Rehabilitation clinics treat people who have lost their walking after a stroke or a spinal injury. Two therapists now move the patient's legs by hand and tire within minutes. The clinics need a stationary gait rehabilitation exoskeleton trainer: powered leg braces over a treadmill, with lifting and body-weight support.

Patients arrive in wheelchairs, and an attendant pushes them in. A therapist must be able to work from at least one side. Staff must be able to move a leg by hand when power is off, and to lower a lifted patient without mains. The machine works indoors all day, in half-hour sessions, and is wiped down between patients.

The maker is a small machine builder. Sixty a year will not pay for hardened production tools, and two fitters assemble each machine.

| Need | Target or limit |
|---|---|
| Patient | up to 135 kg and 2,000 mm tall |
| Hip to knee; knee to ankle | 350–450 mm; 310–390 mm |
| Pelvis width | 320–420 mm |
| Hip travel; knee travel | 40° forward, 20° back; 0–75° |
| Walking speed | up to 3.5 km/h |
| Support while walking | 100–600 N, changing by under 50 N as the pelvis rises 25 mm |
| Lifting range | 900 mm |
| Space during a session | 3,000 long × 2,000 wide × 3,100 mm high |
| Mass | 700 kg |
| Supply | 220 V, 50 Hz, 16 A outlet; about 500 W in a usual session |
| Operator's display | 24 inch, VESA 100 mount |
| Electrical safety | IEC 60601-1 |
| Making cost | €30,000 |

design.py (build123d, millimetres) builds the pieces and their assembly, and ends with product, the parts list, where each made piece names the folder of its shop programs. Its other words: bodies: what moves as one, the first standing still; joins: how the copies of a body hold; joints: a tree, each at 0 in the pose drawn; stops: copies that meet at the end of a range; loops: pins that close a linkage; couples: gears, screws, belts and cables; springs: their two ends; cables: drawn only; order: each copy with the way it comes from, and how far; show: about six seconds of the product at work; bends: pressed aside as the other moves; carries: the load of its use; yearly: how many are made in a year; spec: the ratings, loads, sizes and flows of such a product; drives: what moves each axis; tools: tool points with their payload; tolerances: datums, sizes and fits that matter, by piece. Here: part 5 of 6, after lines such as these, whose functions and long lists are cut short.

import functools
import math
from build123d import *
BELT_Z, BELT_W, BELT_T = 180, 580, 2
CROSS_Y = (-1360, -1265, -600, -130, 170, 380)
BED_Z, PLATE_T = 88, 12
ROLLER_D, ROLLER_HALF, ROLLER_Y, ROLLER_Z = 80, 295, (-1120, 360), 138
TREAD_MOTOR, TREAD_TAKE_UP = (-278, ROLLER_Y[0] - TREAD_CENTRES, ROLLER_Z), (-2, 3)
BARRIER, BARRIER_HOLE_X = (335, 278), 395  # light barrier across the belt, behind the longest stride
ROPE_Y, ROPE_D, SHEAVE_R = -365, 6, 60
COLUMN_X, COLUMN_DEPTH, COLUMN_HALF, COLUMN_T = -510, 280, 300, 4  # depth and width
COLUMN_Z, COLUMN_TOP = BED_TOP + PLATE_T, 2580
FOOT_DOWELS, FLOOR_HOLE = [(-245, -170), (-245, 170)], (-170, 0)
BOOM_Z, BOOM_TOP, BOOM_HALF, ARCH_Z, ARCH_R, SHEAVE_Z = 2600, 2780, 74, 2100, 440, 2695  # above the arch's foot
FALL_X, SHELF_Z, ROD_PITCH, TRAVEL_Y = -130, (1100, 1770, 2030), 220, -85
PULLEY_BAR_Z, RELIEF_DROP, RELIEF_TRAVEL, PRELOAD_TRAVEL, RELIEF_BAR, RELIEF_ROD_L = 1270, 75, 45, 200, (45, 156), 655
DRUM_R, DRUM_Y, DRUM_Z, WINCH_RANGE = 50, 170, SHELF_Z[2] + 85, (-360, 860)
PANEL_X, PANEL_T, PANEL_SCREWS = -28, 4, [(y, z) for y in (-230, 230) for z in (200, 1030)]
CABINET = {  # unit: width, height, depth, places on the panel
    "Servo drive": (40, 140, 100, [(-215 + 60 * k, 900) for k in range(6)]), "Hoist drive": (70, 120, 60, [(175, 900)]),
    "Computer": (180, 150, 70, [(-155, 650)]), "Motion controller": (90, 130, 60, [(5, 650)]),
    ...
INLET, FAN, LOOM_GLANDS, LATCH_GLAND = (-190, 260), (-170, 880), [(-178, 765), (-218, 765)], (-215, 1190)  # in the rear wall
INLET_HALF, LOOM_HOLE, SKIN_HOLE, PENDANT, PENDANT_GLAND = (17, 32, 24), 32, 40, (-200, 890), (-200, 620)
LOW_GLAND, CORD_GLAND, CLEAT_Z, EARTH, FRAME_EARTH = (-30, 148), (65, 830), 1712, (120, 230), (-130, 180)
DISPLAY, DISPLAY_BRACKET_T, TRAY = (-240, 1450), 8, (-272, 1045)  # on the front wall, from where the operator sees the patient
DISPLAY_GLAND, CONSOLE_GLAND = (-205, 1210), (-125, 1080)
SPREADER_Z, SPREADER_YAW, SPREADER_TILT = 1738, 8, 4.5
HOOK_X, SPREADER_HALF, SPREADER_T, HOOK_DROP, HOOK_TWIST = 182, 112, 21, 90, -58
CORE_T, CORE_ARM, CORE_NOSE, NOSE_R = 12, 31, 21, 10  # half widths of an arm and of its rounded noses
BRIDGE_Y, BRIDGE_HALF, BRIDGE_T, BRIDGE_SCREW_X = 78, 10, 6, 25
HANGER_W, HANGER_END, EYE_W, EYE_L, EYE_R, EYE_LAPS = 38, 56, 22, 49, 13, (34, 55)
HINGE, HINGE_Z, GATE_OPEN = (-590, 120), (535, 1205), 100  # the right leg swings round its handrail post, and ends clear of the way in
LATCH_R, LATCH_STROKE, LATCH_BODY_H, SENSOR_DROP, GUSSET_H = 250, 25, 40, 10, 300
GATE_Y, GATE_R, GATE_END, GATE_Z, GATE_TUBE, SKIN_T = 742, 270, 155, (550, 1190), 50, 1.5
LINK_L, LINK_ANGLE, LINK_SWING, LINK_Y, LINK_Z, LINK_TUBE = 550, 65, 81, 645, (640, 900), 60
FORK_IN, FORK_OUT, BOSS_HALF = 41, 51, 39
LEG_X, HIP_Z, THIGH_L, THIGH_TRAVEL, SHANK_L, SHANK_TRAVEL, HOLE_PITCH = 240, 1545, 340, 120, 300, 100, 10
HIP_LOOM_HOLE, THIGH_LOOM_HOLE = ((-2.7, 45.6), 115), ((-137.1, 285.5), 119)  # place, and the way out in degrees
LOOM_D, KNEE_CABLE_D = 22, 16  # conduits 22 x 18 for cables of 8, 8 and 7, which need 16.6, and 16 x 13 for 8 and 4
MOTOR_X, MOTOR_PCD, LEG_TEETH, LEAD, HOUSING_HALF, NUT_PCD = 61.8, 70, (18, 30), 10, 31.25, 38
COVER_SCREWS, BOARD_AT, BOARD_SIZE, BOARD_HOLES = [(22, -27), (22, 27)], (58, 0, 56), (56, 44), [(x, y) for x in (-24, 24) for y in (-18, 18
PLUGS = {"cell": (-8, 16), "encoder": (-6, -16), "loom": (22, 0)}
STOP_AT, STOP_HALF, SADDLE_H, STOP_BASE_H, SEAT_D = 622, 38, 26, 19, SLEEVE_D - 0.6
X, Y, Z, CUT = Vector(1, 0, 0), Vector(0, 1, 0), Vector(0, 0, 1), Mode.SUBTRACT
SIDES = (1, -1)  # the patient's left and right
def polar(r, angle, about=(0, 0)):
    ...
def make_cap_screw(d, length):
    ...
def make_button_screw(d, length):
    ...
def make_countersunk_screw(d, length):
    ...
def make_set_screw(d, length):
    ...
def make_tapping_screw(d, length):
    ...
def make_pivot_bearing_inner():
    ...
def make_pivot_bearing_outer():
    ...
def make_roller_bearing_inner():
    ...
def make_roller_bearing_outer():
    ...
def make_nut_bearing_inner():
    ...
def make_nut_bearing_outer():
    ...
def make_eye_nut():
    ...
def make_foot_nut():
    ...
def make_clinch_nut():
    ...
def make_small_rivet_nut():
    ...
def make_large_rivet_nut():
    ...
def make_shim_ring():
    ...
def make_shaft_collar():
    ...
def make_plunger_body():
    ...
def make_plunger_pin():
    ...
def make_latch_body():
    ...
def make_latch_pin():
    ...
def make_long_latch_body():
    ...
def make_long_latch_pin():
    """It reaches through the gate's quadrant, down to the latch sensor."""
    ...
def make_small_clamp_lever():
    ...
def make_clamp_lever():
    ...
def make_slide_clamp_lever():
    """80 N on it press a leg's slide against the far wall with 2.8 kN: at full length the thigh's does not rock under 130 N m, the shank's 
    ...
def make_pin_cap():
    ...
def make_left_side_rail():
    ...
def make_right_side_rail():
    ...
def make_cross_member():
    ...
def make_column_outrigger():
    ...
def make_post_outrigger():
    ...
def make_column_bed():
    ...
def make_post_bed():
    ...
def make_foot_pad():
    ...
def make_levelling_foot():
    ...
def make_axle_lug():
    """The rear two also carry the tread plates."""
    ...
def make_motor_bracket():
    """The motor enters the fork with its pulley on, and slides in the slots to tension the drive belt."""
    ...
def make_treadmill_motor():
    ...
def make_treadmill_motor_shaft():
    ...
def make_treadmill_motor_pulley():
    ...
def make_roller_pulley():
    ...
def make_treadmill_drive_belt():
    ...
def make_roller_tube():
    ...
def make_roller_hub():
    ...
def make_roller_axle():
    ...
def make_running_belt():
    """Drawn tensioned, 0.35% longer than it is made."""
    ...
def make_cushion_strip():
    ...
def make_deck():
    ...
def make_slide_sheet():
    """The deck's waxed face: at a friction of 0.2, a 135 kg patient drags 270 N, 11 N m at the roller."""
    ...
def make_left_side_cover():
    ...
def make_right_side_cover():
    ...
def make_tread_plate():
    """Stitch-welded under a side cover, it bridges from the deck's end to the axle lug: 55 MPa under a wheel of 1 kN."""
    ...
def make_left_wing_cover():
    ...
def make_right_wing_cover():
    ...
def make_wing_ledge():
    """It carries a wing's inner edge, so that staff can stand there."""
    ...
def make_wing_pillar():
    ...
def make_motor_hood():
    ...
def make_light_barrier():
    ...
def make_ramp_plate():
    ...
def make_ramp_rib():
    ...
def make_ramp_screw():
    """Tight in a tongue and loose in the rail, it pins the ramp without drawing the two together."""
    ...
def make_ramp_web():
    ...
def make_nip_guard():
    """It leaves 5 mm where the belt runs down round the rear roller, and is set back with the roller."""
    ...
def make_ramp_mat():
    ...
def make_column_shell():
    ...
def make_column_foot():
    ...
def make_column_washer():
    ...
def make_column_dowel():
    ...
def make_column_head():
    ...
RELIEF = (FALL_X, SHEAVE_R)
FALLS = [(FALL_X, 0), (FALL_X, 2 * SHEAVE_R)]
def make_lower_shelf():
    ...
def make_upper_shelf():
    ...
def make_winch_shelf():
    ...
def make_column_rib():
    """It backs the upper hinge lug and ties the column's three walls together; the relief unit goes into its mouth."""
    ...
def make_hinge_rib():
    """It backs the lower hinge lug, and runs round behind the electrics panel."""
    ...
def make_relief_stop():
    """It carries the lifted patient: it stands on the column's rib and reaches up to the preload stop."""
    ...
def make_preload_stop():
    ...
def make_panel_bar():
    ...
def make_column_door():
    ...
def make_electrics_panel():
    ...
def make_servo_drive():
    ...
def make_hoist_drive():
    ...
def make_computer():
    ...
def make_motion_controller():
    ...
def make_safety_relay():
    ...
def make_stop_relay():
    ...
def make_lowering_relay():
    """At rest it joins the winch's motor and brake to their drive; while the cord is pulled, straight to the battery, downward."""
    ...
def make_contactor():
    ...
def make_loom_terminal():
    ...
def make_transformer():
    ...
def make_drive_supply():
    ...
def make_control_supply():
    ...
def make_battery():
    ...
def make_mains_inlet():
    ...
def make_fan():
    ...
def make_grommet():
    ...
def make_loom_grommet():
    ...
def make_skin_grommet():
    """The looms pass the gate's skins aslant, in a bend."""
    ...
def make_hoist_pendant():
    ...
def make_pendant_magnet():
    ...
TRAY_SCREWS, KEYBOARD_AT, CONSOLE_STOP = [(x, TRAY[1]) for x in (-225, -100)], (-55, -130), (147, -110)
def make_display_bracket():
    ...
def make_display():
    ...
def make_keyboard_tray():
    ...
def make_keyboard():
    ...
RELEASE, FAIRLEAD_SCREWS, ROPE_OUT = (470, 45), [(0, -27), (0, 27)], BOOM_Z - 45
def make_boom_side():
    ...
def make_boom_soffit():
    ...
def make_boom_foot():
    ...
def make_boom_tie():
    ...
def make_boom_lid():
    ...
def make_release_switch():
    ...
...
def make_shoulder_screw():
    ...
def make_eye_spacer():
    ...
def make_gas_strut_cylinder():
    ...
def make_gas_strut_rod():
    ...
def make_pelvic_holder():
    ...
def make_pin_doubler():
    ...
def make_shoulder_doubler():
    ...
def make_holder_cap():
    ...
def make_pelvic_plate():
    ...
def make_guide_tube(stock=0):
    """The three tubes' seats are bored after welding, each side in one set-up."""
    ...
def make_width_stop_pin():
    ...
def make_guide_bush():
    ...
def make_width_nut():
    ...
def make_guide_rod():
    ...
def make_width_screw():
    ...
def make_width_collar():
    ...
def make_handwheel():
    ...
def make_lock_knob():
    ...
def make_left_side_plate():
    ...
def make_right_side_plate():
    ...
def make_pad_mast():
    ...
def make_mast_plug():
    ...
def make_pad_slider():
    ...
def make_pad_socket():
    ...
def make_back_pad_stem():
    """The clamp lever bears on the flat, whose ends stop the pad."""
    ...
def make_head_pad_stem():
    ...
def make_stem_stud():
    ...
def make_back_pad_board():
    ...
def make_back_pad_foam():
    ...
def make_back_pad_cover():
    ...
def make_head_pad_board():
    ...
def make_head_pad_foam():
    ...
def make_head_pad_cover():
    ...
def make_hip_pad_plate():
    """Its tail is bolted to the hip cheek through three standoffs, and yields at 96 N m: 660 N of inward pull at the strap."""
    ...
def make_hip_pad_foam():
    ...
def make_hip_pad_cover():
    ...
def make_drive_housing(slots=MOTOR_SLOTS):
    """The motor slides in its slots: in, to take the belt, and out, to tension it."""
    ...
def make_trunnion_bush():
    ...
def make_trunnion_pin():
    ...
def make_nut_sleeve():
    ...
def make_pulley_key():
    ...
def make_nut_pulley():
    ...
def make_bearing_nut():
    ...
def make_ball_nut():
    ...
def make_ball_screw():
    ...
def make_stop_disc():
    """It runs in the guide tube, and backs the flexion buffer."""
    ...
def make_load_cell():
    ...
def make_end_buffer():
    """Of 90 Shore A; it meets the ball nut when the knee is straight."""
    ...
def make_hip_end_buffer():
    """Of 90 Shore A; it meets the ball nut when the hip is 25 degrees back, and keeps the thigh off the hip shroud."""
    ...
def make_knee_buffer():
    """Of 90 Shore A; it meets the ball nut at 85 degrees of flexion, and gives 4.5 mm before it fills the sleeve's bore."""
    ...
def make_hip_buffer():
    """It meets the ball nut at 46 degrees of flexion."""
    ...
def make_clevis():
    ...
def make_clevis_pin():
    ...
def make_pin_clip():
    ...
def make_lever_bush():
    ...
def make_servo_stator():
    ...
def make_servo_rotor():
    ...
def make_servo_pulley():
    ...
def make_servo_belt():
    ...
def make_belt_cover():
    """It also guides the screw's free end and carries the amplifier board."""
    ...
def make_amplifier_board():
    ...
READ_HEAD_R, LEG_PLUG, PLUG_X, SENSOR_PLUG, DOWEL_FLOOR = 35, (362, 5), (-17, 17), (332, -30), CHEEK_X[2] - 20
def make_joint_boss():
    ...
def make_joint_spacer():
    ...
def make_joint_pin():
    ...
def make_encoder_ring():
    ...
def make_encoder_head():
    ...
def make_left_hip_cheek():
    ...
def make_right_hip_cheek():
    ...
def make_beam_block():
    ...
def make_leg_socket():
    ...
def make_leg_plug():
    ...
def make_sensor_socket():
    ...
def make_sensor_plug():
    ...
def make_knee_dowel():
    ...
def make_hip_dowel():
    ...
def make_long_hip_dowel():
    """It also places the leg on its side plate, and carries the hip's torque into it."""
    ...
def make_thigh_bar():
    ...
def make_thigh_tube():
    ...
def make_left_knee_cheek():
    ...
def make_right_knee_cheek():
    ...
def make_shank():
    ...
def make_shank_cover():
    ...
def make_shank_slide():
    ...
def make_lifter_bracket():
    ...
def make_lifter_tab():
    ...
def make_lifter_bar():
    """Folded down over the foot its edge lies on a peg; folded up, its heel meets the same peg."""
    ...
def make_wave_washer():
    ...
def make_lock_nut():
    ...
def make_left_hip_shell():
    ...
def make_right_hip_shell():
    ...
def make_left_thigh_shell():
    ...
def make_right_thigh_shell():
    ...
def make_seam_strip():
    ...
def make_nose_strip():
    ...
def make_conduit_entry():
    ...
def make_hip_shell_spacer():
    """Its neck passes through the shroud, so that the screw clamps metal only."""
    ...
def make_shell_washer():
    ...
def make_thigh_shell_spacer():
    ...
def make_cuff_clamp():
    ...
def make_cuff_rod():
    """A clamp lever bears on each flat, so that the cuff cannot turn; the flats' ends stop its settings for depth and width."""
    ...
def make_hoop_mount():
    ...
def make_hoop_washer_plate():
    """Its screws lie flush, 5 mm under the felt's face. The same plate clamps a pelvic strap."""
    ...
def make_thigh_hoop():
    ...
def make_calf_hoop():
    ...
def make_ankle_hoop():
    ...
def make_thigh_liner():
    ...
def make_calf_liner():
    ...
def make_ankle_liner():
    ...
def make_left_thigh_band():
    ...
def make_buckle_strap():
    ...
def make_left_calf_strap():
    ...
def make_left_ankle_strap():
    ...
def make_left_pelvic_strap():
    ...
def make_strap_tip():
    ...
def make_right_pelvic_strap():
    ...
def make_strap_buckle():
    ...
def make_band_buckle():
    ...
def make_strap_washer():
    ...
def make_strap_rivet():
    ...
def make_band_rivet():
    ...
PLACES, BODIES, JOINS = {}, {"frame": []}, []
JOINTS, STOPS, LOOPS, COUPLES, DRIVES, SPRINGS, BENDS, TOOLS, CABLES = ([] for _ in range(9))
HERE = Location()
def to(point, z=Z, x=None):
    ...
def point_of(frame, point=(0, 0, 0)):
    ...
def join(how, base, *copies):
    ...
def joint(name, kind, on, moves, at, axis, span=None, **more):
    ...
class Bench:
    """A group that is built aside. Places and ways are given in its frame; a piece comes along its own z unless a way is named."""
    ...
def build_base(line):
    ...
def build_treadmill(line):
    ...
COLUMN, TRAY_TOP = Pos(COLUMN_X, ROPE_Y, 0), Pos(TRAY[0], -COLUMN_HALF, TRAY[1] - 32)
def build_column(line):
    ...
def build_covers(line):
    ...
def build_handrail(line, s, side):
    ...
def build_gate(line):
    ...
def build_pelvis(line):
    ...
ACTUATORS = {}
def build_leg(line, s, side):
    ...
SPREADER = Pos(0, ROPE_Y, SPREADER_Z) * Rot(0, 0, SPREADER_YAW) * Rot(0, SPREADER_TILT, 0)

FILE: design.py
def build_spreader(line):
    b = Bench("spreader", "spreader", SPREADER)
    core, covers = b.put("Spreader core"), []
    b.put("Rope terminal")
    b.put("Terminal nut", to((0, 0, -CORE_T / 2), -Z))  # jammed against the core
    for s in SIDES:
        h, eyes = Bench(f"hanger at {s * HOOK_X}", b.body, SPREADER * Pos(s * HOOK_X, 0, 0)), []
        for end in SIDES:
            under = Pos(0, end * (SPREADER_HALF + 1.5), 0)
            at = under * Pos(0, 0, -HOOK_DROP - 19) * Rot(0, -SPREADER_TILT, 0) * Pos(0, 0, 19) * Rot(0, 0, HOOK_TWIST + 180 * (s > end))
            hook, *_ = h.unit([("Karabiner", at), ("Karabiner gate", at * Pos(0, -19, -37)), ("Karabiner sleeve", at * Pos(0, -19, -35))])
            eyes.append(h.put("Hanger eye", under * Pos(0, 0, -HANGER_END) * Rot(0, 0, 90 - 90 * end), in_place="threaded"))
            join("linked", hook, eyes[-1])
        webbing = h.put("Hanger strap")  # the eyes are sewn first, and the karabiners hooked in by their gates
        join("sew", webbing, *eyes)
        b.take(h, X * s)
    b.each("Strap bridge", [Pos(*xy, CORE_T / 2) for xy in BRIDGES])
    b.locked("Button", 5, 16, Z, CORE_T / 2 + BRIDGE_T, BRIDGE_SCREWS)
    for at in (HERE, Rot(180, 0, 0)):
        foam = b.put("Spreader foam", at)
        covers.append(b.put("Spreader cover", at))
        join("glue", foam, core, covers[-1])
    join("sew", *covers, *b.each("Spreader flap", [Pos(s * HOOK_X, 0, 0) for s in SIDES]))
    line.take(b, -Y, 300)
    joint("hoist", "cord", "frame", "spreader", (0, ROPE_Y, ROPE_OUT), -Z, [-math.radians(DRUM_R) * turn for turn in WINCH_RANGE[::-1]])
    COUPLES.append({"follows": "hoist", "drive": "winch", "ratio": -math.radians(DRUM_R), "drum": "Winch drum-1"})
    TOOLS.append({"on": core, "at": point_of(SPREADER), "payload_kg": 135})


LINE = Bench("trainer", "frame")
build_base(LINE)
build_treadmill(LINE)
build_covers(LINE)
build_column(LINE)
build_gate(LINE)
build_pelvis(LINE)
for sign, hand in zip(SIDES, ("left", "right")):
    build_leg(LINE, sign, hand)
for sign, hand in zip(SIDES, ("left", "right")):
    build_handrail(LINE, sign, hand)
build_spreader(LINE)


# ---------------------------------------------------------------- rope and cables (inside the covers

def cable(d, finish, *runs, r=None):
    """Runs (body, frame, corners) joined end to end; the corners are rounded at r, or at four diameters."""
    corners = [(body, point_of(frame, p)) for body, frame, *points in runs for p in points]
    legs = [b - a for (_, a), (_, b) in zip(corners, corners[1:])]
    turns = [0] + [math.tan(math.radians(u.get_angle(v)) / 2) + 1e-3 for u, v in zip(legs, legs[1:])] + [0]
    through = [[*corners[0], legs[0].normalized()]]
    for k, ((body, p), u, v) in enumerate(zip(corners[1:], legs, legs[1:]), 1):
        back = turns[k] * min(r or 4 * d, 0.99 * u.length / sum(turns[k - 1:k + 1]), 0.99 * v.length / sum(turns[k:k + 2]))
        through += [[body, p - u.normalized() * back, u.normalized()], [body, p + v.normalized() * back, v.normalized()]]
    CABLES.append({"d": d, "finish": finish, "through": through + [[*corners[-1], legs[-1].normalized()]]})


def in_column(*points, body="frame"):
    return body, COLUMN, *points


def terminal(unit, k, up, lane):
    """From a unit's terminal strip out to a lane in front of the panel."""
    *_, depth, places = CABINET[unit]
    return [(x, places[k][0], places[k][1] + up) for x in (PANEL_X - depth, -lane)]


def jumper(d, finish, a, b, lane):
    cable(d, finish, in_column(*terminal(*a, lane), *terminal(*b, lane)[::-1]))


MAINS, POWER, CONTROL, SIGNAL, SAFETY, MOTOR = (f"{colour} plastic" for colour in ("white", "red", "blue", "grey", "yellow", "orange"))
SHEATH = "black rubber"


def lay_rope():
    low, top, guide = PULLEY_BAR_Z - RELIEF_DROP - SHEAVE_R, SHEAVE_Z + SHEAVE_R, (-COLUMN_X, 0, ROPE_OUT)
    cable(ROPE_D, SHEATH, in_column((FALL_X, DRUM_Y, DRUM_Z + DRUM_R), (*FALLS[1], DRUM_Z + DRUM_R)), in_column((*FALLS[1], low), (*FALLS[0], low), body="relief carriage"),
          in_column((*FALLS[0], top), (-COLUMN_X, 0, top), guide), r=SHEAVE_R)
    cable(ROPE_D, SHEATH, in_column(guide), ("spreader", HERE, (0, ROPE_Y, SPREADER_Z + 24)))
    # the pull cord for lowering without mains
    cable(5, SHEATH, in_column((*RELEASE, BOOM_Z - 50), (*RELEASE, 2440), (330, 15, 2130), (215, 15, 1900), (60, 15, 1738), (21, 15, CLEAT_Z)), r=900)

def wire_panel():
    inlet = (INLET[0], COLUMN_HALF - 55)
    cable(9, MAINS, in_column((*inlet, INLET[1] + 15), (INLET[0], 165, INLET[1] + 15), *terminal("Transformer", 0, -30, -INLET[0])[::-1]))
    cable(3, "#9bc12c plastic", in_column((*inlet, EARTH[1] + 6), (INLET[0], *EARTH), (PANEL_X - 2.2, *EARTH)))
    cable(3, "#9bc12c plastic", in_column((PANEL_X - 2.2, *EARTH), (FRAME_EARTH[0], FRAME_EARTH[1], EARTH[1] - 40), (*FRAME_EARTH, COLUMN_Z + 2.2)))
    jumper(9, MAINS, ("Transformer", 0, 20), ("Drive supply", 0, -60), 188)
    jumper(7, MAINS, ("Transformer", 0, 50), ("Control supply", 0, -60), 198)
    jumper(6, CONTROL, ("Battery", 0, 0), ("Control supply", 0, 0), 155)
    jumper(10, POWER, ("Drive supply", 0, 70), ("Contactor", 1, -25), 205)
    jumper(10, POWER, ("Contactor", 1, 25), ("Contactor", 0, -25), 175)
    jumper(10, POWER, ("Contactor", 0, 25), ("Servo drive", 5, 15), 162)
    jumper(6, CONTROL, ("Control supply", 0, 30), ("Hoist drive", 0, -38), 218)
    jumper(6, CONTROL, ("Battery", 0, 40), ("Lowering relay", 0, -15), 155)
    jumper(8, MOTOR, ("Hoist drive", 0, 30), ("Lowering relay", 0, -5), 182)
    jumper(5, CONTROL, ("Control supply", 0, -20), ("Stop relay", 0, -38), 190)
    for k in range(4):
        jumper(8, MOTOR, ("Servo drive", k, -50), ("Loom terminal", 1 - k // 2, 18 - 36 * (k % 2)), 225 + 9 * k)
    for k in range(5):
        jumper(10, POWER, ("Servo drive", k + 1, 35), ("Servo drive", k, 15), 162)
        jumper(4, SIGNAL, ("Servo drive", k, 58), ("Servo drive", k + 1, 50), 145)
        jumper(4, SAFETY, ("Servo drive", k + 1, -20), ("Servo drive", k, -10), 145)
    for k, unit in enumerate(("Computer", "Motion controller", "Safety relay")):
        jumper(5, CONTROL, ("Control supply", 0, 75 - 15 * k), (unit, 0, -38), 162 + 7 * k)
    for a, b, lane in ((("Computer", 0, 0), ("Motion controller", 0, 0), 120), (("Motion controller", 0, 50), ("Servo drive", 0, 50), 172),
                       (("Motion controller", 0, 40), ("Hoist drive", 0, -25), 148),
                       (("Motion controller", 0, 30), ("Loom terminal", 0, -11), 186), (("Motion controller", 0, 20), ("Loom terminal", 1, -11), 194)):
        jumper(4, SIGNAL, a, b, lane)
    for up, b, lane in ((0, ("Contactor", 0, 0), 156), (-12, ("Contactor", 1, 0), 162), (39, ("Servo drive", 5, -10), 156),
                        (33, ("Stop relay", 0, -25), 170), (6, ("Motion controller", 0, 10), 156)):
        jumper(4, SAFETY, ("Safety relay", 0, up), b, lane)
    jumper(4, SAFETY, ("Stop relay", 0, 0), ("Hoist drive", 0, 0), 148)


def wire_column():
    (x, y), under = FLOOR_HOLE, 24
    cable(3, CONTROL, in_column(*terminal("Control supply", 0, 15, 209), (FAN[0] - 30, 245, FAN[1] - 28), (FAN[0] - 30, COLUMN_HALF - COLUMN_T - 25, FAN[1] - 28)))
    cable(8, MOTOR, in_column(*terminal("Lowering relay", 0, 6, 230), (-230, 230, 1200), (-230, 230, DRUM_Z + 290), (-50, DRUM_Y + 18, DRUM_Z + 290), (-50, DRUM_Y + 18, DRUM_Z + 250)))
    cable(4, SIGNAL, in_column(*terminal("Lowering relay", 0, 16, 215), (-215, 215, 1200), (-215, 215, 2400), (FALL_X - 10, 20, 2520), (FALL_X - 10, 20, 2630),
                               (-60, RELEASE[1], 2640), (*RELEASE, 2640), (*RELEASE, BOOM_Z - 8)))
    cable(8, MOTOR, in_column(*terminal("Servo drive", 5, -50, 258), (-258, SHEAVE_R, SHELF_Z[1] + 185), (*RELIEF, SHELF_Z[1] + 185), (*RELIEF, SHELF_Z[1] + 145)))
    cable(4, SIGNAL, in_column(*terminal("Motion controller", 0, -12, 266), (-266, -10, 1128), (-60, -10, 1128)),
          in_column((-60, SHEAVE_R, PULLEY_BAR_Z - RELIEF_DROP), (FALL_X + 45, SHEAVE_R, PULLEY_BAR_Z - RELIEF_DROP), body="relief carriage"))
    cable(4, SIGNAL, in_column(*terminal("Motion controller", 0, -22, 272), (-272, TRAVEL_Y, SHELF_Z[0] + 32), (FALL_X - 19, TRAVEL_Y, SHELF_Z[0] + 32)))
    cable(1, "steel", in_column((FALL_X, TRAVEL_Y, SHELF_Z[0] + 50)), in_column((FALL_X, TRAVEL_Y, PULLEY_BAR_Z), body="relief carriage"))
    cable(8, MOTOR, in_column(*terminal("Servo drive", 4, -50, 258), (-258, 25, 260), (x, y - 20, 160), (x, y - 20, under)),
          ("frame", HERE, (-10, ROPE_Y - 20, under), *[(-10, CROSS_Y[1] + 52, z) for z in (under, ROLLER_Z)], (-10, *TREAD_MOTOR[1:]), Vector(TREAD_MOTOR) + X * 225))
    for s in SIDES:
        head = [(s * (BARRIER[0] + 10), BARRIER[1], BELT_Z + 14), (s * BARRIER_HOLE_X, BARRIER[1], BELT_Z + 18)]
        low, way_in = (under, [(x, y + 20, under), (x, y + 20, 160)]) if s > 0 else (LOW_GLAND[1], [(60, *LOW_GLAND), (-200, *LOW_GLAND)])
        round_post = [(-480, y, low) for y in (BARRIER[1], 0)] * (s < 0)
        cable(4, SHEATH, ("frame", HERE, *head, (s * BARRIER_HOLE_X, BARRIER[1], low), *round_post),
              in_column(*way_in, (-240 + 4 * s, 95, 260), *terminal("Safety relay", 0, -25 + 3 * s, 240 - 4 * s)[::-1]))


def wire_controls():
    """Display, the console's stop switch, the latch sensor and the hoist pendant."""
    (x, z), behind = DISPLAY_GLAND, -COLUMN_HALF - DISPLAY_BRACKET_T - 18
    cable(8, SHEATH, in_column(*terminal("Computer", 0, 50, -x), (x, -200, z), (x, behind, z), (x, behind, DISPLAY[1] - 160)))
    (x, z), (_, stop_y, stop_z), ahead = CONSOLE_GLAND, point_of(TRAY_TOP * Pos(CONSOLE_STOP), (0, STOP_HALF + 1, 10)), -COLUMN_HALF - 30
    cable(5, SHEATH, in_column((x, stop_y, stop_z), (x, ahead, stop_z), (x, ahead, z), (x, -255, z), (-204, -180, z - 20), *terminal("Stop relay", 0, 30, 204)[::-1]))
    (x, z), under = LATCH_GLAND, LUG_Z[1] - PLATE_T - 7
    cable(4, SAFETY, ("frame", Pos(*HINGE, under), (-13, LATCH_R - 45, -SENSOR_DROP), (-35, LATCH_R - 45, -SENSOR_DROP), (-35, 90), (-100, 30), (COLUMN_X + x - HINGE[0], -20)),
          in_column((x, COLUMN_HALF + 25, z), (x, 255, z), (x, 255, 1060), *terminal("Safety relay", 0, 13, 212)[::-1]))
    (x, z), foot, out = PENDANT_GLAND, PENDANT[1] - 65, -COLUMN_HALF - 35
    cable(6, SHEATH, in_column((x, -COLUMN_HALF - 13, foot), (x, -COLUMN_HALF - 13, foot - 80), (x + 60, out, z), (x + 60, out, 130), (x, out, 130), (x, out, z), (x, -250, z),
                               *terminal("Hoist drive", 0, 45, 200)[::-1]))


def wire_stop():
    """A coiled cord runs from the palm switch to the column, and straight on to the stop relay."""
    start, gland = point_of(PLACES["Stop switch"][1], (-STOP_HALF - 1, 18, 12)), point_of(COLUMN, (0, *CORD_GLAND))
    spine = Edge.make_spline([start + (-14, 0, -12), Vector(-450, -372, 955), gland + (18, -6, 22)])
    steps, coil = 4 * round(spine.length / 7), []
    for k in range(steps + 1):
        ahead = spine % (k / steps)
        out = ahead.cross(Y).normalized().rotate(Axis((0, 0, 0), ahead), 90 * k)
        coil.append(["right rail" if k < steps / 2 else "frame", spine @ (k / steps) + out * 4.2, (ahead.cross(out) + ahead / 4).normalized()])
    CABLES.append({"d": 5, "finish": "#dedcd4 plastic", "through": [["right rail", start, -X], *coil, ["frame", gland + X * 3, -X]]})
    cable(3, "#dedcd4 plastic", in_column((3, *CORD_GLAND), (-18, *CORD_GLAND), (-18, 278, 700), (-160, 278, 700), *terminal("Stop relay", 0, -12, 160)[::-1]))


def wire_actuator(name, on, link, *from_encoder):
    frame, reach = ACTUATORS[name]
    over = lambda plug, y: [(-31, y, -38), (-31, y, 80), (BOARD_AT[0] + PLUGS[plug][0], PLUGS[plug][1], 80), on_board(plug)]
    # the load cell's lead is coiled for the rod's stroke, and drawn straight
    cable(3, SIGNAL, (f"{name} rod", frame, (0, 14, 52 - reach), (0, 28.5, 52 - reach), (26, 28.5, 52 - reach)), (f"{name} actuator", frame, (26, 28.5, -38), *over("cell", 28.5)))
    cable(3, SIGNAL, (on, link, *from_encoder), (f"{name} actuator", frame, *over("encoder", -22)))
    return f"{name} actuator", frame


def on_board(plug, up=0):
    return Vector(BOARD_AT) + (*PLUGS[plug], 1.6 + up)


def wire_loom(s, beam, hip):
    """A conduit from the column through the gate and up the parallelogram; it lies in a loop for the hip's width, and splits to the leg's three plugs."""
    k, link = SIDES.index(s), Pos(0, LINK_Y, LINK_Z[0]) * Rot(90 - LINK_ANGLE, 0, 0)
    (x, high), (y, z), out, lane = LOOM_GLANDS[k], GATE_LOOM_IN[k], GATE_LOOM_OUT[k][0] + 16, GATE_Y + UPRIGHT_HOLES[k][0]
    on_side, eye, low = s * (LINK_TUBE / 2 + CLIP_EYE[1]), polar(-CLIP_EYE[0], CLIP_LEAN, HOLDER_CLIP[s]), 400 - 30 * k
    rising, (behind, split_z) = [(-FORK_IN - 4 - CLIP_EYE[1], *polar(by, 90 + CLIP_LEAN, eye)) for by in (5 * s - 37, 42)], (520, -130)
    rising += [(-62, 318, 1415), (115, 318, 1415)] if s > 0 else [(-105, 385, 1415)]
    under_link = [(38, -58, 352), (-80, -42, 415)] * (s > 0)
    round_corner = [(*polar(GATE_R + 2, angle, (HINGE[0] + GATE_R, GATE_Y - GATE_R)), z) for angle in (170, 147, 124)]
    cable(LOOM_D, SHEATH, in_column(*terminal("Loom terminal", 1 - k, 0, -x), (x, COLUMN_HALF + 70, high), (x, COLUMN_HALF + 70, low)),
          ("gate", HERE, (HINGE[0] - 125, y - 9, low), (HINGE[0] - 125, y - 9, z), (HINGE[0] + 15, y - 9, z), *round_corner, (HINGE[0] + 220, lane, z), (out, lane, z), (out, 660, z)),
          ("lower link", HERE, (s * 100, 495, z - 20)),  # a bight: 430 from the grommet to the first clip, which moves up to 356 away
          ("lower link", link, (s * 80, -130, 180), (on_side, -CLIP_EYE[0], LINK_CLIP - 52), (on_side, -CLIP_EYE[0], LINK_CLIP + 38), *under_link),
          ("pelvis", HERE, *rising, (s * 115, behind + 70, HIP_Z + split_z)), (beam, hip, (0, behind + 70, split_z), (0, behind, split_z)), r=3 * LOOM_D)
    for x in PLUG_X:
        cable(8, SHEATH, (beam, hip, (x / 4, behind, split_z + 2), (x, behind - 60, split_z + 2), (x, behind - 60, LEG_PLUG[1]), (x, LEG_PLUG[0] + 62, LEG_PLUG[1])))
    cable(7, SHEATH, (beam, hip, (0, behind, split_z - 5), (0, SENSOR_PLUG[0], split_z + 10), (0, SENSOR_PLUG[0], SENSOR_PLUG[1] - 50)))


def wire_leg(s, side):
    hip, beam, thigh = Pos(s * LEG_X, 0, HIP_Z), f"{side} hip beam", f"{side} lower thigh"
    knee = hip * Pos(0, 0, -THIGH_L)
    wire_loom(s, beam, hip)
    at_hip = wire_actuator(f"{side} hip", beam, hip, (-20.5, READ_HEAD_R, -12), (-20.5, READ_HEAD_R, -32))
    at_knee = wire_actuator(f"{side} knee", thigh, knee, (-20.5, -READ_HEAD_R, 12), (-20.5, -READ_HEAD_R, 60))
    top, foot = (lambda by, hole=hole: polar(by, hole[1], hole[0]) for hole in (HIP_LOOM_HOLE, THIGH_LOOM_HOLE))
    power = [[(x, y, LEG_PLUG[1]) for y in (LEG_PLUG[0] - 12, 290)] for x in PLUG_X]
    sensors = [[(x, SENSOR_PLUG[0], SENSOR_PLUG[1] + 10), (x, SENSOR_PLUG[0], 10), (x, 296, 10)] for x in (-2.5, 2.5)]
    cable(8, MOTOR, (beam, hip, *power[0], (-22, 268, 50), (-38, 232, 50), (-38, 78, 50), (-8, 46, 46)), (*at_hip, (MOTOR_X, 0, -112), (MOTOR_X, 0, -86)))
    cable(4, SIGNAL, (beam, hip, *sensors[0], (0, 266, 14)), (*at_hip, on_board("loom", 30), on_board("loom")))
    cable(8, MOTOR, (beam, hip, *power[1], (22, 268, 50), (38, 232, 50), (38, 72, 50), (7, 7, 41)))
    cable(4, SIGNAL, (beam, hip, *sensors[1], (24, 262, 18), (24, 246, 58), (36, 226, 58), (36, 72, 58), (0, 10, 43)))
    slack = [(0, *top(78)), (104, 0, 80), (0, -165, -5)] if s > 0 else [(38, -20, 72), (124, -50, 64), (92, -170, -8)]  # enough for the longest thigh, swung back
    cable(KNEE_CABLE_D, SHEATH, (beam, hip, (0, *top(6)), *slack[:-1]), (thigh, hip, slack[-1]), (thigh, knee, (0, *foot(6))), r=70)
    cable(8, MOTOR, (thigh, knee, (-10, *foot(-9)), (-38, -122, 258)), (*at_knee, (MOTOR_X, -38, -40), (MOTOR_X - 25, -42, -112), (MOTOR_X, 0, -112), (MOTOR_X, 0, -86)))
    bow = [on_board("loom", up) - X * 34 for up in (42, 14)]  # slack for the actuator's swing
    cable(4, SIGNAL, (thigh, knee, (0, *foot(-13)), (0, *foot(-21))), (*at_knee, *bow, on_board("loom", 14), on_board("loom")))


lay_rope()
wire_panel()
wire_column()
wire_controls()
wire_stop()
for sign, hand in zip(SIDES, ("left", "right")):
    wire_leg(sign, hand)


if __name__ == "__main__":
    assembly = Compound(children=[
        *[at * make_left_side_rail() for at in PLACES["Left side rail"]],  # Left side rail
        *[at * make_cross_member() for at in PLACES["Cross member"]],  # Cross member
        *[at * make_right_side_rail() for at in PLACES["Right side rail"]],  # Right side rail
        *[at * make_column_outrigger() for at in PLACES["Column outrigger"]],  # Column outrigger
        *[at * make_post_outrigger() for at in PLACES["Post outrigger"]],  # Post outrigger
        *[at * make_axle_lug() for at in PLACES["Axle lug"]],  # Axle lug
        *[at * make_post_bed() for at in PLACES["Post bed"]],  # Post bed
        *[at * make_wing_pillar() for at in PLACES["Wing pillar"]],  # Wing pillar
        *[at * make_column_bed() for at in PLACES["Column bed"]],  # Column bed
        *[at * make_motor_bracket() for at in PLACES["Motor bracket"]],  # Motor bracket
        *[at * make_foot_pad() for at in PLACES["Foot pad"]],  # Foot pad
        *[at * make_levelling_foot() for at in PLACES["Levelling foot"]],  # Levelling foot
        *[at * make_foot_nut() for at in PLACES["Foot nut"]],  # Foot nut
        *[at * make_large_rivet_nut() for at in PLACES["Large rivet nut"]],  # Large rivet nut
        *[at * make_small_rivet_nut() for at in PLACES["Small rivet nut"]],  # Small rivet nut
        *[at * make_treadmill_motor() for at in PLACES["Treadmill motor"]],  # Treadmill motor
        *[at * make_treadmill_motor_shaft() for at in PLACES["Treadmill motor shaft"]],  # Treadmill motor shaft
        *[at * make_treadmill_motor_pulley() for at in PLACES["Treadmill motor pulley"]],  # Treadmill motor pulley
        *[at * make_set_screw(4, 6) for at in PLACES["Set screw M4x6, thread lock"]],  # Set screw M4x6, thread lock
        *[at * make_deck() for at in PLACES["Deck"]],  # Deck
        *[at * make_cushion_strip() for at in PLACES["Cushion strip"]],  # Cushion strip
        *[at * make_slide_sheet() for at in PLACES["Slide sheet"]],  # Slide sheet
        *[at * make_roller_tube() for at in PLACES["Roller tube"]],  # Roller tube
        *[at * make_roller_hub() for at in PLACES["Roller hub"]],  # Roller hub
        *[at * make_roller_bearing_outer() for at in PLACES["Roller bearing outer"]],  # Roller bearing outer
        *[at * make_roller_bearing_inner() for at in PLACES["Roller bearing inner"]],  # Roller bearing inner
        *[at * make_roller_axle() for at in PLACES["Roller axle"]],  # Roller axle
        *[at * make_shaft_collar() for at in PLACES["Shaft collar"]],  # Shaft collar
        *[at * make_set_screw(6, 8) for at in PLACES["Set screw M6x8, thread lock"]],  # Set screw M6x8, thread lock
        *[at * make_roller_pulley() for at in PLACES["Roller pulley"]],  # Roller pulley
        *[at * make_treadmill_drive_belt() for at in PLACES["Treadmill drive belt"]],  # Treadmill drive belt
        *[at * make_cap_screw(5, 25) for at in PLACES["Cap screw M5x25, thread lock"]],  # Cap screw M5x25, thread lock
        *[at * make_running_belt() for at in PLACES["Running belt"]],  # Running belt
        *[at * make_cap_screw(8, 30) for at in PLACES["Cap screw M8x30, thread lock"]],  # Cap screw M8x30, thread lock
        *[at * make_cap_screw(8, 65) for at in PLACES["Cap screw M8x65, thread lock"]],  # Cap screw M8x65, thread lock
        *[at * make_cap_screw(6, 20) for at in PLACES["Cap screw M6x20, thread lock"]],  # Cap screw M6x20, thread lock
        *[at * make_ramp_plate() for at in PLACES["Ramp plate"]],  # Ramp plate
        *[at * make_ramp_rib() for at in PLACES["Ramp rib"]],  # Ramp rib
        *[at * make_ramp_web() for at in PLACES["Ramp web"]],  # Ramp web
        *[at * make_ramp_mat() for at in PLACES["Ramp mat"]],  # Ramp mat
        *[at * make_nip_guard() for at in PLACES["Nip guard"]],  # Nip guard
        *[at * make_button_screw(6, 10) for at in PLACES["Button screw M6x10, thread lock"]],  # Button screw M6x10, thread lock
        *[at * make_post_flange() for at in PLACES["Post flange"]],  # Post flange
        *[at * make_post_tube() for at in PLACES["Post tube"]],  # Post tube
        *[at * make_cap_screw(10, 25) for at in PLACES["Cap screw M10x25"]],  # Cap screw M10x25
        *[at * make_left_side_cover() for at in PLACES["Left side cover"]],  # Left side cover
        *[at * make_tread_plate() for at in PLACES["Tread plate"]],  # Tread plate
        *[at * make_wing_ledge() for at in PLACES["Wing ledge"]],  # Wing ledge
        *[at * make_button_screw(5, 16) for at in PLACES["Button screw M5x16"]],  # Button screw M5x16
        *[at * make_ramp_screw() for at in PLACES["Ramp screw"]],  # Ramp screw
        *[at * make_button_screw(6, 65) for at in PLACES["Button screw M6x65, thread lock"]],  # Button screw M6x65, thread lock
        *[at * make_light_barrier() for at in PLACES["Light barrier"]],  # Light barrier
        *[at * make_tapping_screw(4.2, 16) for at in PLACES["Tapping screw 4.2x16"]],  # Tapping screw 4.2x16
        *[at * make_left_wing_cover() for at in PLACES["Left wing cover"]],  # Left wing cover
        *[at * make_grommet() for at in PLACES["Grommet"]],  # Grommet
        *[at * make_button_screw(6, 12) for at in PLACES["Button screw M6x12"]],  # Button screw M6x12
        *[at * make_right_side_cover() for at in PLACES["Right side cover"]],  # Right side cover
        *[at * make_right_wing_cover() for at in PLACES["Right wing cover"]],  # Right wing cover
        *[at * make_motor_hood() for at in PLACES["Motor hood"]],  # Motor hood
        *[at * make_column_shell() for at in PLACES["Column shell"]],  # Column shell
        *[at * make_lower_shelf() for at in PLACES["Lower shelf"]],  # Lower shelf
        *[at * make_upper_shelf() for at in PLACES["Upper shelf"]],  # Upper shelf
        *[at * make_winch_shelf() for at in PLACES["Winch shelf"]],  # Winch shelf
        *[at * make_panel_bar() for at in PLACES["Panel bar"]],  # Panel bar
        *[at * make_column_rib() for at in PLACES["Column rib"]],  # Column rib
        *[at * make_hinge_rib() for at in PLACES["Hinge rib"]],  # Hinge rib
        *[at * make_relief_stop() for at in PLACES["Relief stop"]],  # Relief stop
        *[at * make_preload_stop() for at in PLACES["Preload stop"]],  # Preload stop
        *[at * make_column_foot() for at in PLACES["Column foot"]],  # Column foot
        *[at * make_column_head() for at in PLACES["Column head"]],  # Column head
        *[at * make_rope_keeper() for at in PLACES["Rope keeper"]],  # Rope keeper
        *[at * make_lower_hinge_lug() for at in PLACES["Lower hinge lug"]],  # Lower hinge lug
        *[at * make_hinge_gusset() for at in PLACES["Hinge gusset"]],  # Hinge gusset
        *[at * make_upper_hinge_lug() for at in PLACES["Upper hinge lug"]],  # Upper hinge lug
        *[at * make_cord_eye() for at in PLACES["Cord eye"]],  # Cord eye
        *[at * make_eye_nut() for at in PLACES["Eye nut"]],  # Eye nut
        *[at * make_button_screw(4, 8) for at in PLACES["Button screw M4x8"]],  # Button screw M4x8
        *[at * make_column_dowel() for at in PLACES["Column dowel"]],  # Column dowel
        *[at * make_column_washer() for at in PLACES["Column washer"]],  # Column washer
        *[at * make_cap_screw(12, 25) for at in PLACES["Cap screw M12x25"]],  # Cap screw M12x25
        *[at * make_pulley_bar() for at in PLACES["Pulley bar"]],  # Pulley bar
        *[at * make_relief_bush() for at in PLACES["Relief bush"]],  # Relief bush
        *[at * make_sheave_cheek() for at in PLACES["Sheave cheek"]],  # Sheave cheek
        *[at * make_cap_screw(6, 40) for at in PLACES["Cap screw M6x40, thread lock"]],  # Cap screw M6x40, thread lock
        *[at * make_sheave() for at in PLACES["Sheave"]],  # Sheave
        *[at * make_pivot_bearing_outer() for at in PLACES["Pivot bearing outer"]],  # Pivot bearing outer
        *[at * make_pivot_bearing_inner() for at in PLACES["Pivot bearing inner"]],  # Pivot bearing inner
        *[at * make_sheave_distance_ring() for at in PLACES["Sheave distance ring"]],  # Sheave distance ring
        *[at * make_shim_ring() for at in PLACES["Shim ring"]],  # Shim ring
        *[at * make_load_pin() for at in PLACES["Load pin"]],  # Load pin
        *[at * make_pin_cap() for at in PLACES["Pin cap"]],  # Pin cap
        *[at * make_button_screw(6, 12) for at in PLACES["Button screw M6x12, thread lock"]],  # Button screw M6x12, thread lock
        *[at * make_preload_bar() for at in PLACES["Preload bar"]],  # Preload bar
        *[at * make_relief_rod() for at in PLACES["Relief rod"]],  # Relief rod
        *[at * make_relief_spring() for at in PLACES["Relief spring"]],  # Relief spring
        *[at * make_cap_screw(8, 20) for at in PLACES["Cap screw M8x20, thread lock"]],  # Cap screw M8x20, thread lock
        *[at * make_rod_socket() for at in PLACES["Rod socket"]],  # Rod socket
        *[at * make_cap_screw(6, 16) for at in PLACES["Cap screw M6x16, thread lock"]],  # Cap screw M6x16, thread lock
        *[at * make_preload_motor() for at in PLACES["Preload motor"]],  # Preload motor
        *[at * make_preload_screw() for at in PLACES["Preload screw"]],  # Preload screw
        *[at * make_preload_nut() for at in PLACES["Preload nut"]],  # Preload nut
        *[at * make_cap_screw(4, 16) for at in PLACES["Cap screw M4x16, thread lock"]],  # Cap screw M4x16, thread lock
        *[at * make_cap_screw(5, 16) for at in PLACES["Cap screw M5x16, thread lock"]],  # Cap screw M5x16, thread lock
        *[at * make_travel_encoder() for at in PLACES["Travel encoder"]],  # Travel encoder
        *[at * make_winch_motor() for at in PLACES["Winch motor"]],  # Winch motor
        *[at * make_winch_shaft() for at in PLACES["Winch shaft"]],  # Winch shaft
        *[at * make_winch_drum() for at in PLACES["Winch drum"]],  # Winch drum
        *[at * make_drum_cap() for at in PLACES["Drum cap"]],  # Drum cap
        *[at * make_electrics_panel() for at in PLACES["Electrics panel"]],  # Electrics panel
        *[at * make_servo_drive() for at in PLACES["Servo drive"]],  # Servo drive
        *[at * make_hoist_drive() for at in PLACES["Hoist drive"]],  # Hoist drive
        *[at * make_computer() for at in PLACES["Computer"]],  # Computer
        *[at * make_motion_controller() for at in PLACES["Motion controller"]],  # Motion controller
        *[at * make_safety_relay() for at in PLACES["Safety relay"]],  # Safety relay
        *[at * make_contactor() for at in PLACES["Contactor"]],  # Contactor
        *[at * make_stop_relay() for at in PLACES["Stop relay"]],  # Stop relay
        *[at * make_lowering_relay() for at in PLACES["Lowering relay"]],  # Lowering relay
        *[at * make_loom_terminal() for at in PLACES["Loom terminal"]],  # Loom terminal
        *[at * make_transformer() for at in PLACES["Transformer"]],  # Transformer
        *[at * make_drive_supply() for at in PLACES["Drive supply"]],  # Drive supply
        *[at * make_control_supply() for at in PLACES["Control supply"]],  # Control supply
        *[at * make_battery() for at in PLACES["Battery"]],  # Battery
        *[at * make_mains_inlet() for at in PLACES["Mains inlet"]],  # Mains inlet
        *[at * make_fan() for at in PLACES["Fan"]],  # Fan
        *[at * make_cap_screw(4, 30) for at in PLACES["Cap screw M4x30"]],  # Cap screw M4x30
        *[at * make_loom_grommet() for at in PLACES["Loom grommet"]],  # Loom grommet
        *[at * make_boom_foot() for at in PLACES["Boom foot"]],  # Boom foot
        *[at * make_boom_side() for at in PLACES["Boom side"]],  # Boom side
        *[at * make_boom_soffit() for at in PLACES["Boom soffit"]],  # Boom soffit
        *[at * make_boom_tie() for at in PLACES["Boom tie"]],  # Boom tie
        *[at * make_sheave_spacer() for at in PLACES["Sheave spacer"]],  # Sheave spacer
        *[at * make_sheave_pin() for at in PLACES["Sheave pin"]],  # Sheave pin
        *[at * make_fairlead() for at in PLACES["Fairlead"]],  # Fairlead
        *[at * make_release_switch() for at in PLACES["Release switch"]],  # Release switch
        *[at * make_cap_screw(10, 20) for at in PLACES["Cap screw M10x20, thread lock"]],  # Cap screw M10x20, thread lock
        *[at * make_boom_lid() for at in PLACES["Boom lid"]],  # Boom lid
        *[at * make_button_screw(5, 8) for at in PLACES["Button screw M5x8"]],  # Button screw M5x8
        *[at * make_keyboard_tray() for at in PLACES["Keyboard tray"]],  # Keyboard tray
        *[at * make_clinch_nut() for at in PLACES["Clinch nut"]],  # Clinch nut
        *[at * make_cap_screw(8, 20) for at in PLACES["Cap screw M8x20"]],  # Cap screw M8x20
        *[at * make_lock_nut() for at in PLACES["Lock nut"]],  # Lock nut
        *[at * make_stop_switch_base() for at in PLACES["Stop switch base"]],  # Stop switch base
        *[at * make_stop_switch() for at in PLACES["Stop switch"]],  # Stop switch
        *[at * make_stop_button() for at in PLACES["Stop button"]],  # Stop button
        *[at * make_keyboard() for at in PLACES["Keyboard"]],  # Keyboard
        *[at * make_display() for at in PLACES["Display"]],  # Display
        *[at * make_display_bracket() for at in PLACES["Display bracket"]],  # Display bracket
        *[at * make_countersunk_screw(4, 16) for at in PLACES["Countersunk screw M4x16"]],  # Countersunk screw M4x16
        *[at * make_hoist_pendant() for at in PLACES["Hoist pendant"]],  # Hoist pendant
        *[at * make_pendant_magnet() for at in PLACES["Pendant magnet"]],  # Pendant magnet
        *[at * make_column_door() for at in PLACES["Column door"]],  # Column door
        *[at * make_button_screw(4, 10) for at in PLACES["Button screw M4x10"]],  # Button screw M4x10
        *[at * make_gate_stile() for at in PLACES["Gate stile"]],  # Gate stile
        *[at * make_gate_rail() for at in PLACES["Gate rail"]],  # Gate rail
        *[at * make_stile_foot() for at in PLACES["Stile foot"]],  # Stile foot
        *[at * make_latch_sector() for at in PLACES["Latch sector"]],  # Latch sector
        *[at * make_gate_upright() for at in PLACES["Gate upright"]],  # Gate upright
        *[at * make_gate_front_skin() for at in PLACES["Gate front skin"]],  # Gate front skin
        *[at * make_gate_end() for at in PLACES["Gate end"]],  # Gate end
        *[at * make_park_bracket() for at in PLACES["Park bracket"]],  # Park bracket
        *[at * make_link_bracket() for at in PLACES["Link bracket"]],  # Link bracket
        *[at * make_latch_post() for at in PLACES["Latch post"]],  # Latch post
        *[at * make_latch_plate() for at in PLACES["Latch plate"]],  # Latch plate
        *[at * make_hinge_bush() for at in PLACES["Hinge bush"]],  # Hinge bush
        *[at * make_handle_half() for at in PLACES["Handle half"]],  # Handle half

        *[at * make_handle_post() for at in PLACES["Handle post"]],  # Handle post
        *[at * make_skin_grommet() for at in PLACES["Skin grommet"]],  # Skin grommet
        *[at * make_gate_back_skin() for at in PLACES["Gate back skin"]],  # Gate back skin
        *[at * make_hinge_pin() for at in PLACES["Hinge pin"]],  # Hinge pin
        *[at * make_cap_screw(16, 25) for at in PLACES["Cap screw M16x25"]],  # Cap screw M16x25
        *[at * make_sensor_spacer() for at in PLACES["Sensor spacer"]],  # Sensor spacer
        *[at * make_latch_sensor() for at in PLACES["Latch sensor"]],  # Latch sensor
        *[at * make_long_latch_body() for at in PLACES["Long latch body"]],  # Long latch body
        *[at * make_long_latch_pin() for at in PLACES["Long latch pin"]],  # Long latch pin
        *[at * make_button_screw(4, 30) for at in PLACES["Button screw M4x30, thread lock"]],  # Button screw M4x30, thread lock
        *[at * make_latch_body() for at in PLACES["Latch body"]],  # Latch body
        *[at * make_latch_pin() for at in PLACES["Latch pin"]],  # Latch pin
        *[at * make_parallel_link() for at in PLACES["Parallel link"]],  # Parallel link
        *[at * make_link_boss() for at in PLACES["Link boss"]],  # Link boss
        *[at * make_link_spacer() for at in PLACES["Link spacer"]],  # Link spacer
        *[at * make_link_shim() for at in PLACES["Link shim"]],  # Link shim
        *[at * make_loom_clip() for at in PLACES["Loom clip"]],  # Loom clip
        *[at * make_button_screw(5, 12) for at in PLACES["Button screw M5x12, thread lock"]],  # Button screw M5x12, thread lock
        *[at * make_link_pin() for at in PLACES["Link pin"]],  # Link pin
        *[at * make_link_cross_bar() for at in PLACES["Link cross bar"]],  # Link cross bar
        *[at * make_buffer_bar() for at in PLACES["Buffer bar"]],  # Buffer bar
        *[at * make_buffer_sleeve() for at in PLACES["Buffer sleeve"]],  # Buffer sleeve
        *[at * make_button_screw(8, 20) for at in PLACES["Button screw M8x20, thread lock"]],  # Button screw M8x20, thread lock
        *[at * make_pelvic_holder() for at in PLACES["Pelvic holder"]],  # Pelvic holder
        *[at * make_guide_tube() for at in PLACES["Guide tube"]],  # Guide tube
        *[at * make_pelvic_plate() for at in PLACES["Pelvic plate"]],  # Pelvic plate
        *[at * make_holder_cap() for at in PLACES["Holder cap"]],  # Holder cap
        *[at * make_pad_socket() for at in PLACES["Pad socket"]],  # Pad socket
        *[at * make_pad_mast() for at in PLACES["Pad mast"]],  # Pad mast
        *[at * make_shoulder_doubler() for at in PLACES["Shoulder doubler"]],  # Shoulder doubler
        *[at * make_pin_doubler() for at in PLACES["Pin doubler"]],  # Pin doubler
        *[at * make_width_stop_pin() for at in PLACES["Width stop pin"]],  # Width stop pin
        *[at * make_guide_rod() for at in PLACES["Guide rod"]],  # Guide rod
        *[at * make_guide_bush() for at in PLACES["Guide bush"]],  # Guide bush
        *[at * make_width_nut() for at in PLACES["Width nut"]],  # Width nut
        *[at * make_width_screw() for at in PLACES["Width screw"]],  # Width screw
        *[at * make_left_side_plate() for at in PLACES["Left side plate"]],  # Left side plate
        *[at * make_width_collar() for at in PLACES["Width collar"]],  # Width collar
        *[at * make_handwheel() for at in PLACES["Handwheel"]],  # Handwheel
        *[at * make_set_screw(5, 8) for at in PLACES["Set screw M5x8, thread lock"]],  # Set screw M5x8, thread lock
        *[at * make_clamp_lever() for at in PLACES["Clamp lever"]],  # Clamp lever
        *[at * make_lock_knob() for at in PLACES["Lock knob"]],  # Lock knob
        *[at * make_right_side_plate() for at in PLACES["Right side plate"]],  # Right side plate
        *[at * make_back_pad_board() for at in PLACES["Back pad board"]],  # Back pad board
        *[at * make_back_pad_foam() for at in PLACES["Back pad foam"]],  # Back pad foam
        *[at * make_back_pad_cover() for at in PLACES["Back pad cover"]],  # Back pad cover
        *[at * make_back_pad_stem() for at in PLACES["Back pad stem"]],  # Back pad stem
        *[at * make_head_pad_board() for at in PLACES["Head pad board"]],  # Head pad board
        *[at * make_head_pad_foam() for at in PLACES["Head pad foam"]],  # Head pad foam
        *[at * make_head_pad_cover() for at in PLACES["Head pad cover"]],  # Head pad cover
        *[at * make_head_pad_stem() for at in PLACES["Head pad stem"]],  # Head pad stem
        *[at * make_stem_stud() for at in PLACES["Stem stud"]],  # Stem stud
        *[at * make_pad_slider() for at in PLACES["Pad slider"]],  # Pad slider
        *[at * make_plunger_body() for at in PLACES["Plunger body"]],  # Plunger body
        *[at * make_plunger_pin() for at in PLACES["Plunger pin"]],  # Plunger pin
        *[at * make_mast_plug() for at in PLACES["Mast plug"]],  # Mast plug
        *[at * make_eye_spacer() for at in PLACES["Eye spacer"]],  # Eye spacer
        *[at * make_gas_strut_cylinder() for at in PLACES["Gas strut cylinder"]],  # Gas strut cylinder
        *[at * make_gas_strut_rod() for at in PLACES["Gas strut rod"]],  # Gas strut rod
        *[at * make_shoulder_screw() for at in PLACES["Shoulder screw"]],  # Shoulder screw
        *[at * make_shank() for at in PLACES["Shank"]],  # Shank
        *[at * make_joint_boss() for at in PLACES["Joint boss"]],  # Joint boss
        *[at * make_lever_bush() for at in PLACES["Lever bush"]],  # Lever bush
        *[at * make_encoder_ring() for at in PLACES["Encoder ring"]],  # Encoder ring
        *[at * make_joint_spacer() for at in PLACES["Joint spacer"]],  # Joint spacer
        *[at * make_shank_slide() for at in PLACES["Shank slide"]],  # Shank slide
        *[at * make_shank_cover() for at in PLACES["Shank cover"]],  # Shank cover
        *[at * make_button_screw(4, 12) for at in PLACES["Button screw M4x12, thread lock"]],  # Button screw M4x12, thread lock
        *[at * make_button_screw(6, 8) for at in PLACES["Button screw M6x8, thread lock"]],  # Button screw M6x8, thread lock
        *[at * make_slide_clamp_lever() for at in PLACES["Slide clamp lever"]],  # Slide clamp lever
        *[at * make_thigh_tube() for at in PLACES["Thigh tube"]],  # Thigh tube
        *[at * make_knee_dowel() for at in PLACES["Knee dowel"]],  # Knee dowel
        *[at * make_thigh_bar() for at in PLACES["Thigh bar"]],  # Thigh bar
        *[at * make_right_knee_cheek() for at in PLACES["Right knee cheek"]],  # Right knee cheek
        *[at * make_encoder_head() for at in PLACES["Encoder head"]],  # Encoder head
        *[at * make_cap_screw(3, 12) for at in PLACES["Cap screw M3x12, thread lock"]],  # Cap screw M3x12, thread lock
        *[at * make_left_knee_cheek() for at in PLACES["Left knee cheek"]],  # Left knee cheek
        *[at * make_joint_pin() for at in PLACES["Joint pin"]],  # Joint pin
        *[at * make_button_screw(6, 16) for at in PLACES["Button screw M6x16, thread lock"]],  # Button screw M6x16, thread lock
        *[at * make_drive_housing() for at in PLACES["Drive housing"]],  # Drive housing
        *[at * make_trunnion_bush() for at in PLACES["Trunnion bush"]],  # Trunnion bush
        *[at * make_nut_bearing_outer() for at in PLACES["Nut bearing outer"]],  # Nut bearing outer
        *[at * make_nut_bearing_inner() for at in PLACES["Nut bearing inner"]],  # Nut bearing inner
        *[at * make_nut_sleeve() for at in PLACES["Nut sleeve"]],  # Nut sleeve
        *[at * make_pulley_key() for at in PLACES["Pulley key"]],  # Pulley key
        *[at * make_nut_pulley() for at in PLACES["Nut pulley"]],  # Nut pulley
        *[at * make_servo_belt() for at in PLACES["Servo belt"]],  # Servo belt
        *[at * make_bearing_nut() for at in PLACES["Bearing nut"]],  # Bearing nut
        *[at * make_ball_nut() for at in PLACES["Ball nut"]],  # Ball nut
        *[at * make_ball_screw() for at in PLACES["Ball screw"]],  # Ball screw
        *[at * make_cap_screw(4, 14) for at in PLACES["Cap screw M4x14, thread lock"]],  # Cap screw M4x14, thread lock
        *[at * make_knee_buffer() for at in PLACES["Knee buffer"]],  # Knee buffer
        *[at * make_stop_disc() for at in PLACES["Stop disc"]],  # Stop disc
        *[at * make_end_buffer() for at in PLACES["End buffer"]],  # End buffer
        *[at * make_load_cell() for at in PLACES["Load cell"]],  # Load cell
        *[at * make_clevis() for at in PLACES["Clevis"]],  # Clevis
        *[at * make_servo_stator() for at in PLACES["Servo stator"]],  # Servo stator
        *[at * make_servo_rotor() for at in PLACES["Servo rotor"]],  # Servo rotor
        *[at * make_servo_pulley() for at in PLACES["Servo pulley"]],  # Servo pulley
        *[at * make_belt_cover() for at in PLACES["Belt cover"]],  # Belt cover
        *[at * make_cap_screw(3, 40) for at in PLACES["Cap screw M3x40"]],  # Cap screw M3x40
        *[at * make_amplifier_board() for at in PLACES["Amplifier board"]],  # Amplifier board
        *[at * make_tapping_screw(2.9, 9.5) for at in PLACES["Tapping screw 2.9x9.5"]],  # Tapping screw 2.9x9.5
        *[at * make_trunnion_pin() for at in PLACES["Trunnion pin"]],  # Trunnion pin
        *[at * make_clevis_pin() for at in PLACES["Clevis pin"]],  # Clevis pin
        *[at * make_pin_clip() for at in PLACES["Pin clip"]],  # Pin clip
        *[at * make_right_hip_cheek() for at in PLACES["Right hip cheek"]],  # Right hip cheek
        *[at * make_left_hip_cheek() for at in PLACES["Left hip cheek"]],  # Left hip cheek
        *[at * make_hip_buffer() for at in PLACES["Hip buffer"]],  # Hip buffer
        *[at * make_hip_end_buffer() for at in PLACES["Hip end buffer"]],  # Hip end buffer
        *[at * make_beam_block() for at in PLACES["Beam block"]],  # Beam block
        *[at * make_hip_dowel() for at in PLACES["Hip dowel"]],  # Hip dowel
        *[at * make_long_hip_dowel() for at in PLACES["Long hip dowel"]],  # Long hip dowel
        *[at * make_leg_socket() for at in PLACES["Leg socket"]],  # Leg socket
        *[at * make_cap_screw(3, 10) for at in PLACES["Cap screw M3x10, thread lock"]],  # Cap screw M3x10, thread lock
        *[at * make_sensor_socket() for at in PLACES["Sensor socket"]],  # Sensor socket
        *[at * make_right_thigh_shell() for at in PLACES["Right thigh shell"]],  # Right thigh shell
        *[at * make_thigh_shell_spacer() for at in PLACES["Thigh shell spacer"]],  # Thigh shell spacer
        *[at * make_conduit_entry() for at in PLACES["Conduit entry"]],  # Conduit entry
        *[at * make_seam_strip() for at in PLACES["Seam strip"]],  # Seam strip
        *[at * make_left_thigh_shell() for at in PLACES["Left thigh shell"]],  # Left thigh shell
        *[at * make_button_screw(4, 25) for at in PLACES["Button screw M4x25"]],  # Button screw M4x25
        *[at * make_right_hip_shell() for at in PLACES["Right hip shell"]],  # Right hip shell
        *[at * make_hip_shell_spacer() for at in PLACES["Hip shell spacer"]],  # Hip shell spacer
        *[at * make_nose_strip() for at in PLACES["Nose strip"]],  # Nose strip
        *[at * make_left_hip_shell() for at in PLACES["Left hip shell"]],  # Left hip shell
        *[at * make_tapping_screw(2.9, 6.5) for at in PLACES["Tapping screw 2.9x6.5"]],  # Tapping screw 2.9x6.5
        *[at * make_hip_pad_plate() for at in PLACES["Hip pad plate"]],  # Hip pad plate
        *[at * make_hip_pad_foam() for at in PLACES["Hip pad foam"]],  # Hip pad foam
        *[at * make_hip_pad_cover() for at in PLACES["Hip pad cover"]],  # Hip pad cover
        *[at * make_left_pelvic_strap() for at in PLACES["Left pelvic strap"]],  # Left pelvic strap
        *[at * make_hoop_washer_plate() for at in PLACES["Hoop washer plate"]],  # Hoop washer plate
        *[at * make_countersunk_screw(4, 12) for at in PLACES["Countersunk screw M4x12, thread lock"]],  # Countersunk screw M4x12, thread lock
        *[at * make_strap_tip() for at in PLACES["Strap tip"]],  # Strap tip
        *[at * make_button_screw(6, 30) for at in PLACES["Button screw M6x30, thread lock"]],  # Button screw M6x30, thread lock
        *[at * make_shell_washer() for at in PLACES["Shell washer"]],  # Shell washer
        *[at * make_button_screw(6, 25) for at in PLACES["Button screw M6x25"]],  # Button screw M6x25
        *[at * make_cuff_clamp() for at in PLACES["Cuff clamp"]],  # Cuff clamp
        *[at * make_hoop_mount() for at in PLACES["Hoop mount"]],  # Hoop mount
        *[at * make_thigh_hoop() for at in PLACES["Thigh hoop"]],  # Thigh hoop
        *[at * make_countersunk_screw(4, 16) for at in PLACES["Countersunk screw M4x16, thread lock"]],  # Countersunk screw M4x16, thread lock
        *[at * make_cuff_rod() for at in PLACES["Cuff rod"]],  # Cuff rod
        *[at * make_small_clamp_lever() for at in PLACES["Small clamp lever"]],  # Small clamp lever
        *[at * make_band_buckle() for at in PLACES["Band buckle"]],  # Band buckle
        *[at * make_strap_rivet() for at in PLACES["Strap rivet"]],  # Strap rivet
        *[at * make_left_thigh_band() for at in PLACES["Left thigh band"]],  # Left thigh band
        *[at * make_band_rivet() for at in PLACES["Band rivet"]],  # Band rivet
        *[at * make_thigh_liner() for at in PLACES["Thigh liner"]],  # Thigh liner
        *[at * make_lifter_bracket() for at in PLACES["Lifter bracket"]],  # Lifter bracket
        *[at * make_lifter_tab() for at in PLACES["Lifter tab"]],  # Lifter tab
        *[at * make_wave_washer() for at in PLACES["Wave washer"]],  # Wave washer
        *[at * make_lifter_bar() for at in PLACES["Lifter bar"]],  # Lifter bar
        *[at * make_button_screw(8, 25) for at in PLACES["Button screw M8x25"]],  # Button screw M8x25
        *[at * make_set_screw(6, 12) for at in PLACES["Set screw M6x12, thread lock"]],  # Set screw M6x12, thread lock
        *[at * make_calf_hoop() for at in PLACES["Calf hoop"]],  # Calf hoop
        *[at * make_buckle_strap() for at in PLACES["Buckle strap"]],  # Buckle strap
        *[at * make_strap_washer() for at in PLACES["Strap washer"]],  # Strap washer
        *[at * make_strap_buckle() for at in PLACES["Strap buckle"]],  # Strap buckle
        *[at * make_left_calf_strap() for at in PLACES["Left calf strap"]],  # Left calf strap
        *[at * make_calf_liner() for at in PLACES["Calf liner"]],  # Calf liner
        *[at * make_ankle_hoop() for at in PLACES["Ankle hoop"]],  # Ankle hoop
        *[at * make_left_ankle_strap() for at in PLACES["Left ankle strap"]],  # Left ankle strap
        *[at * make_ankle_liner() for at in PLACES["Ankle liner"]],  # Ankle liner
        *[at * make_cap_screw(8, 100) for at in PLACES["Cap screw M8x100, thread lock"]],  # Cap screw M8x100, thread lock
        *[at * make_leg_plug() for at in PLACES["Leg plug"]],  # Leg plug
        *[at * make_sensor_plug() for at in PLACES["Sensor plug"]],  # Sensor plug
        *[at * make_right_pelvic_strap() for at in PLACES["Right pelvic strap"]],  # Right pelvic strap
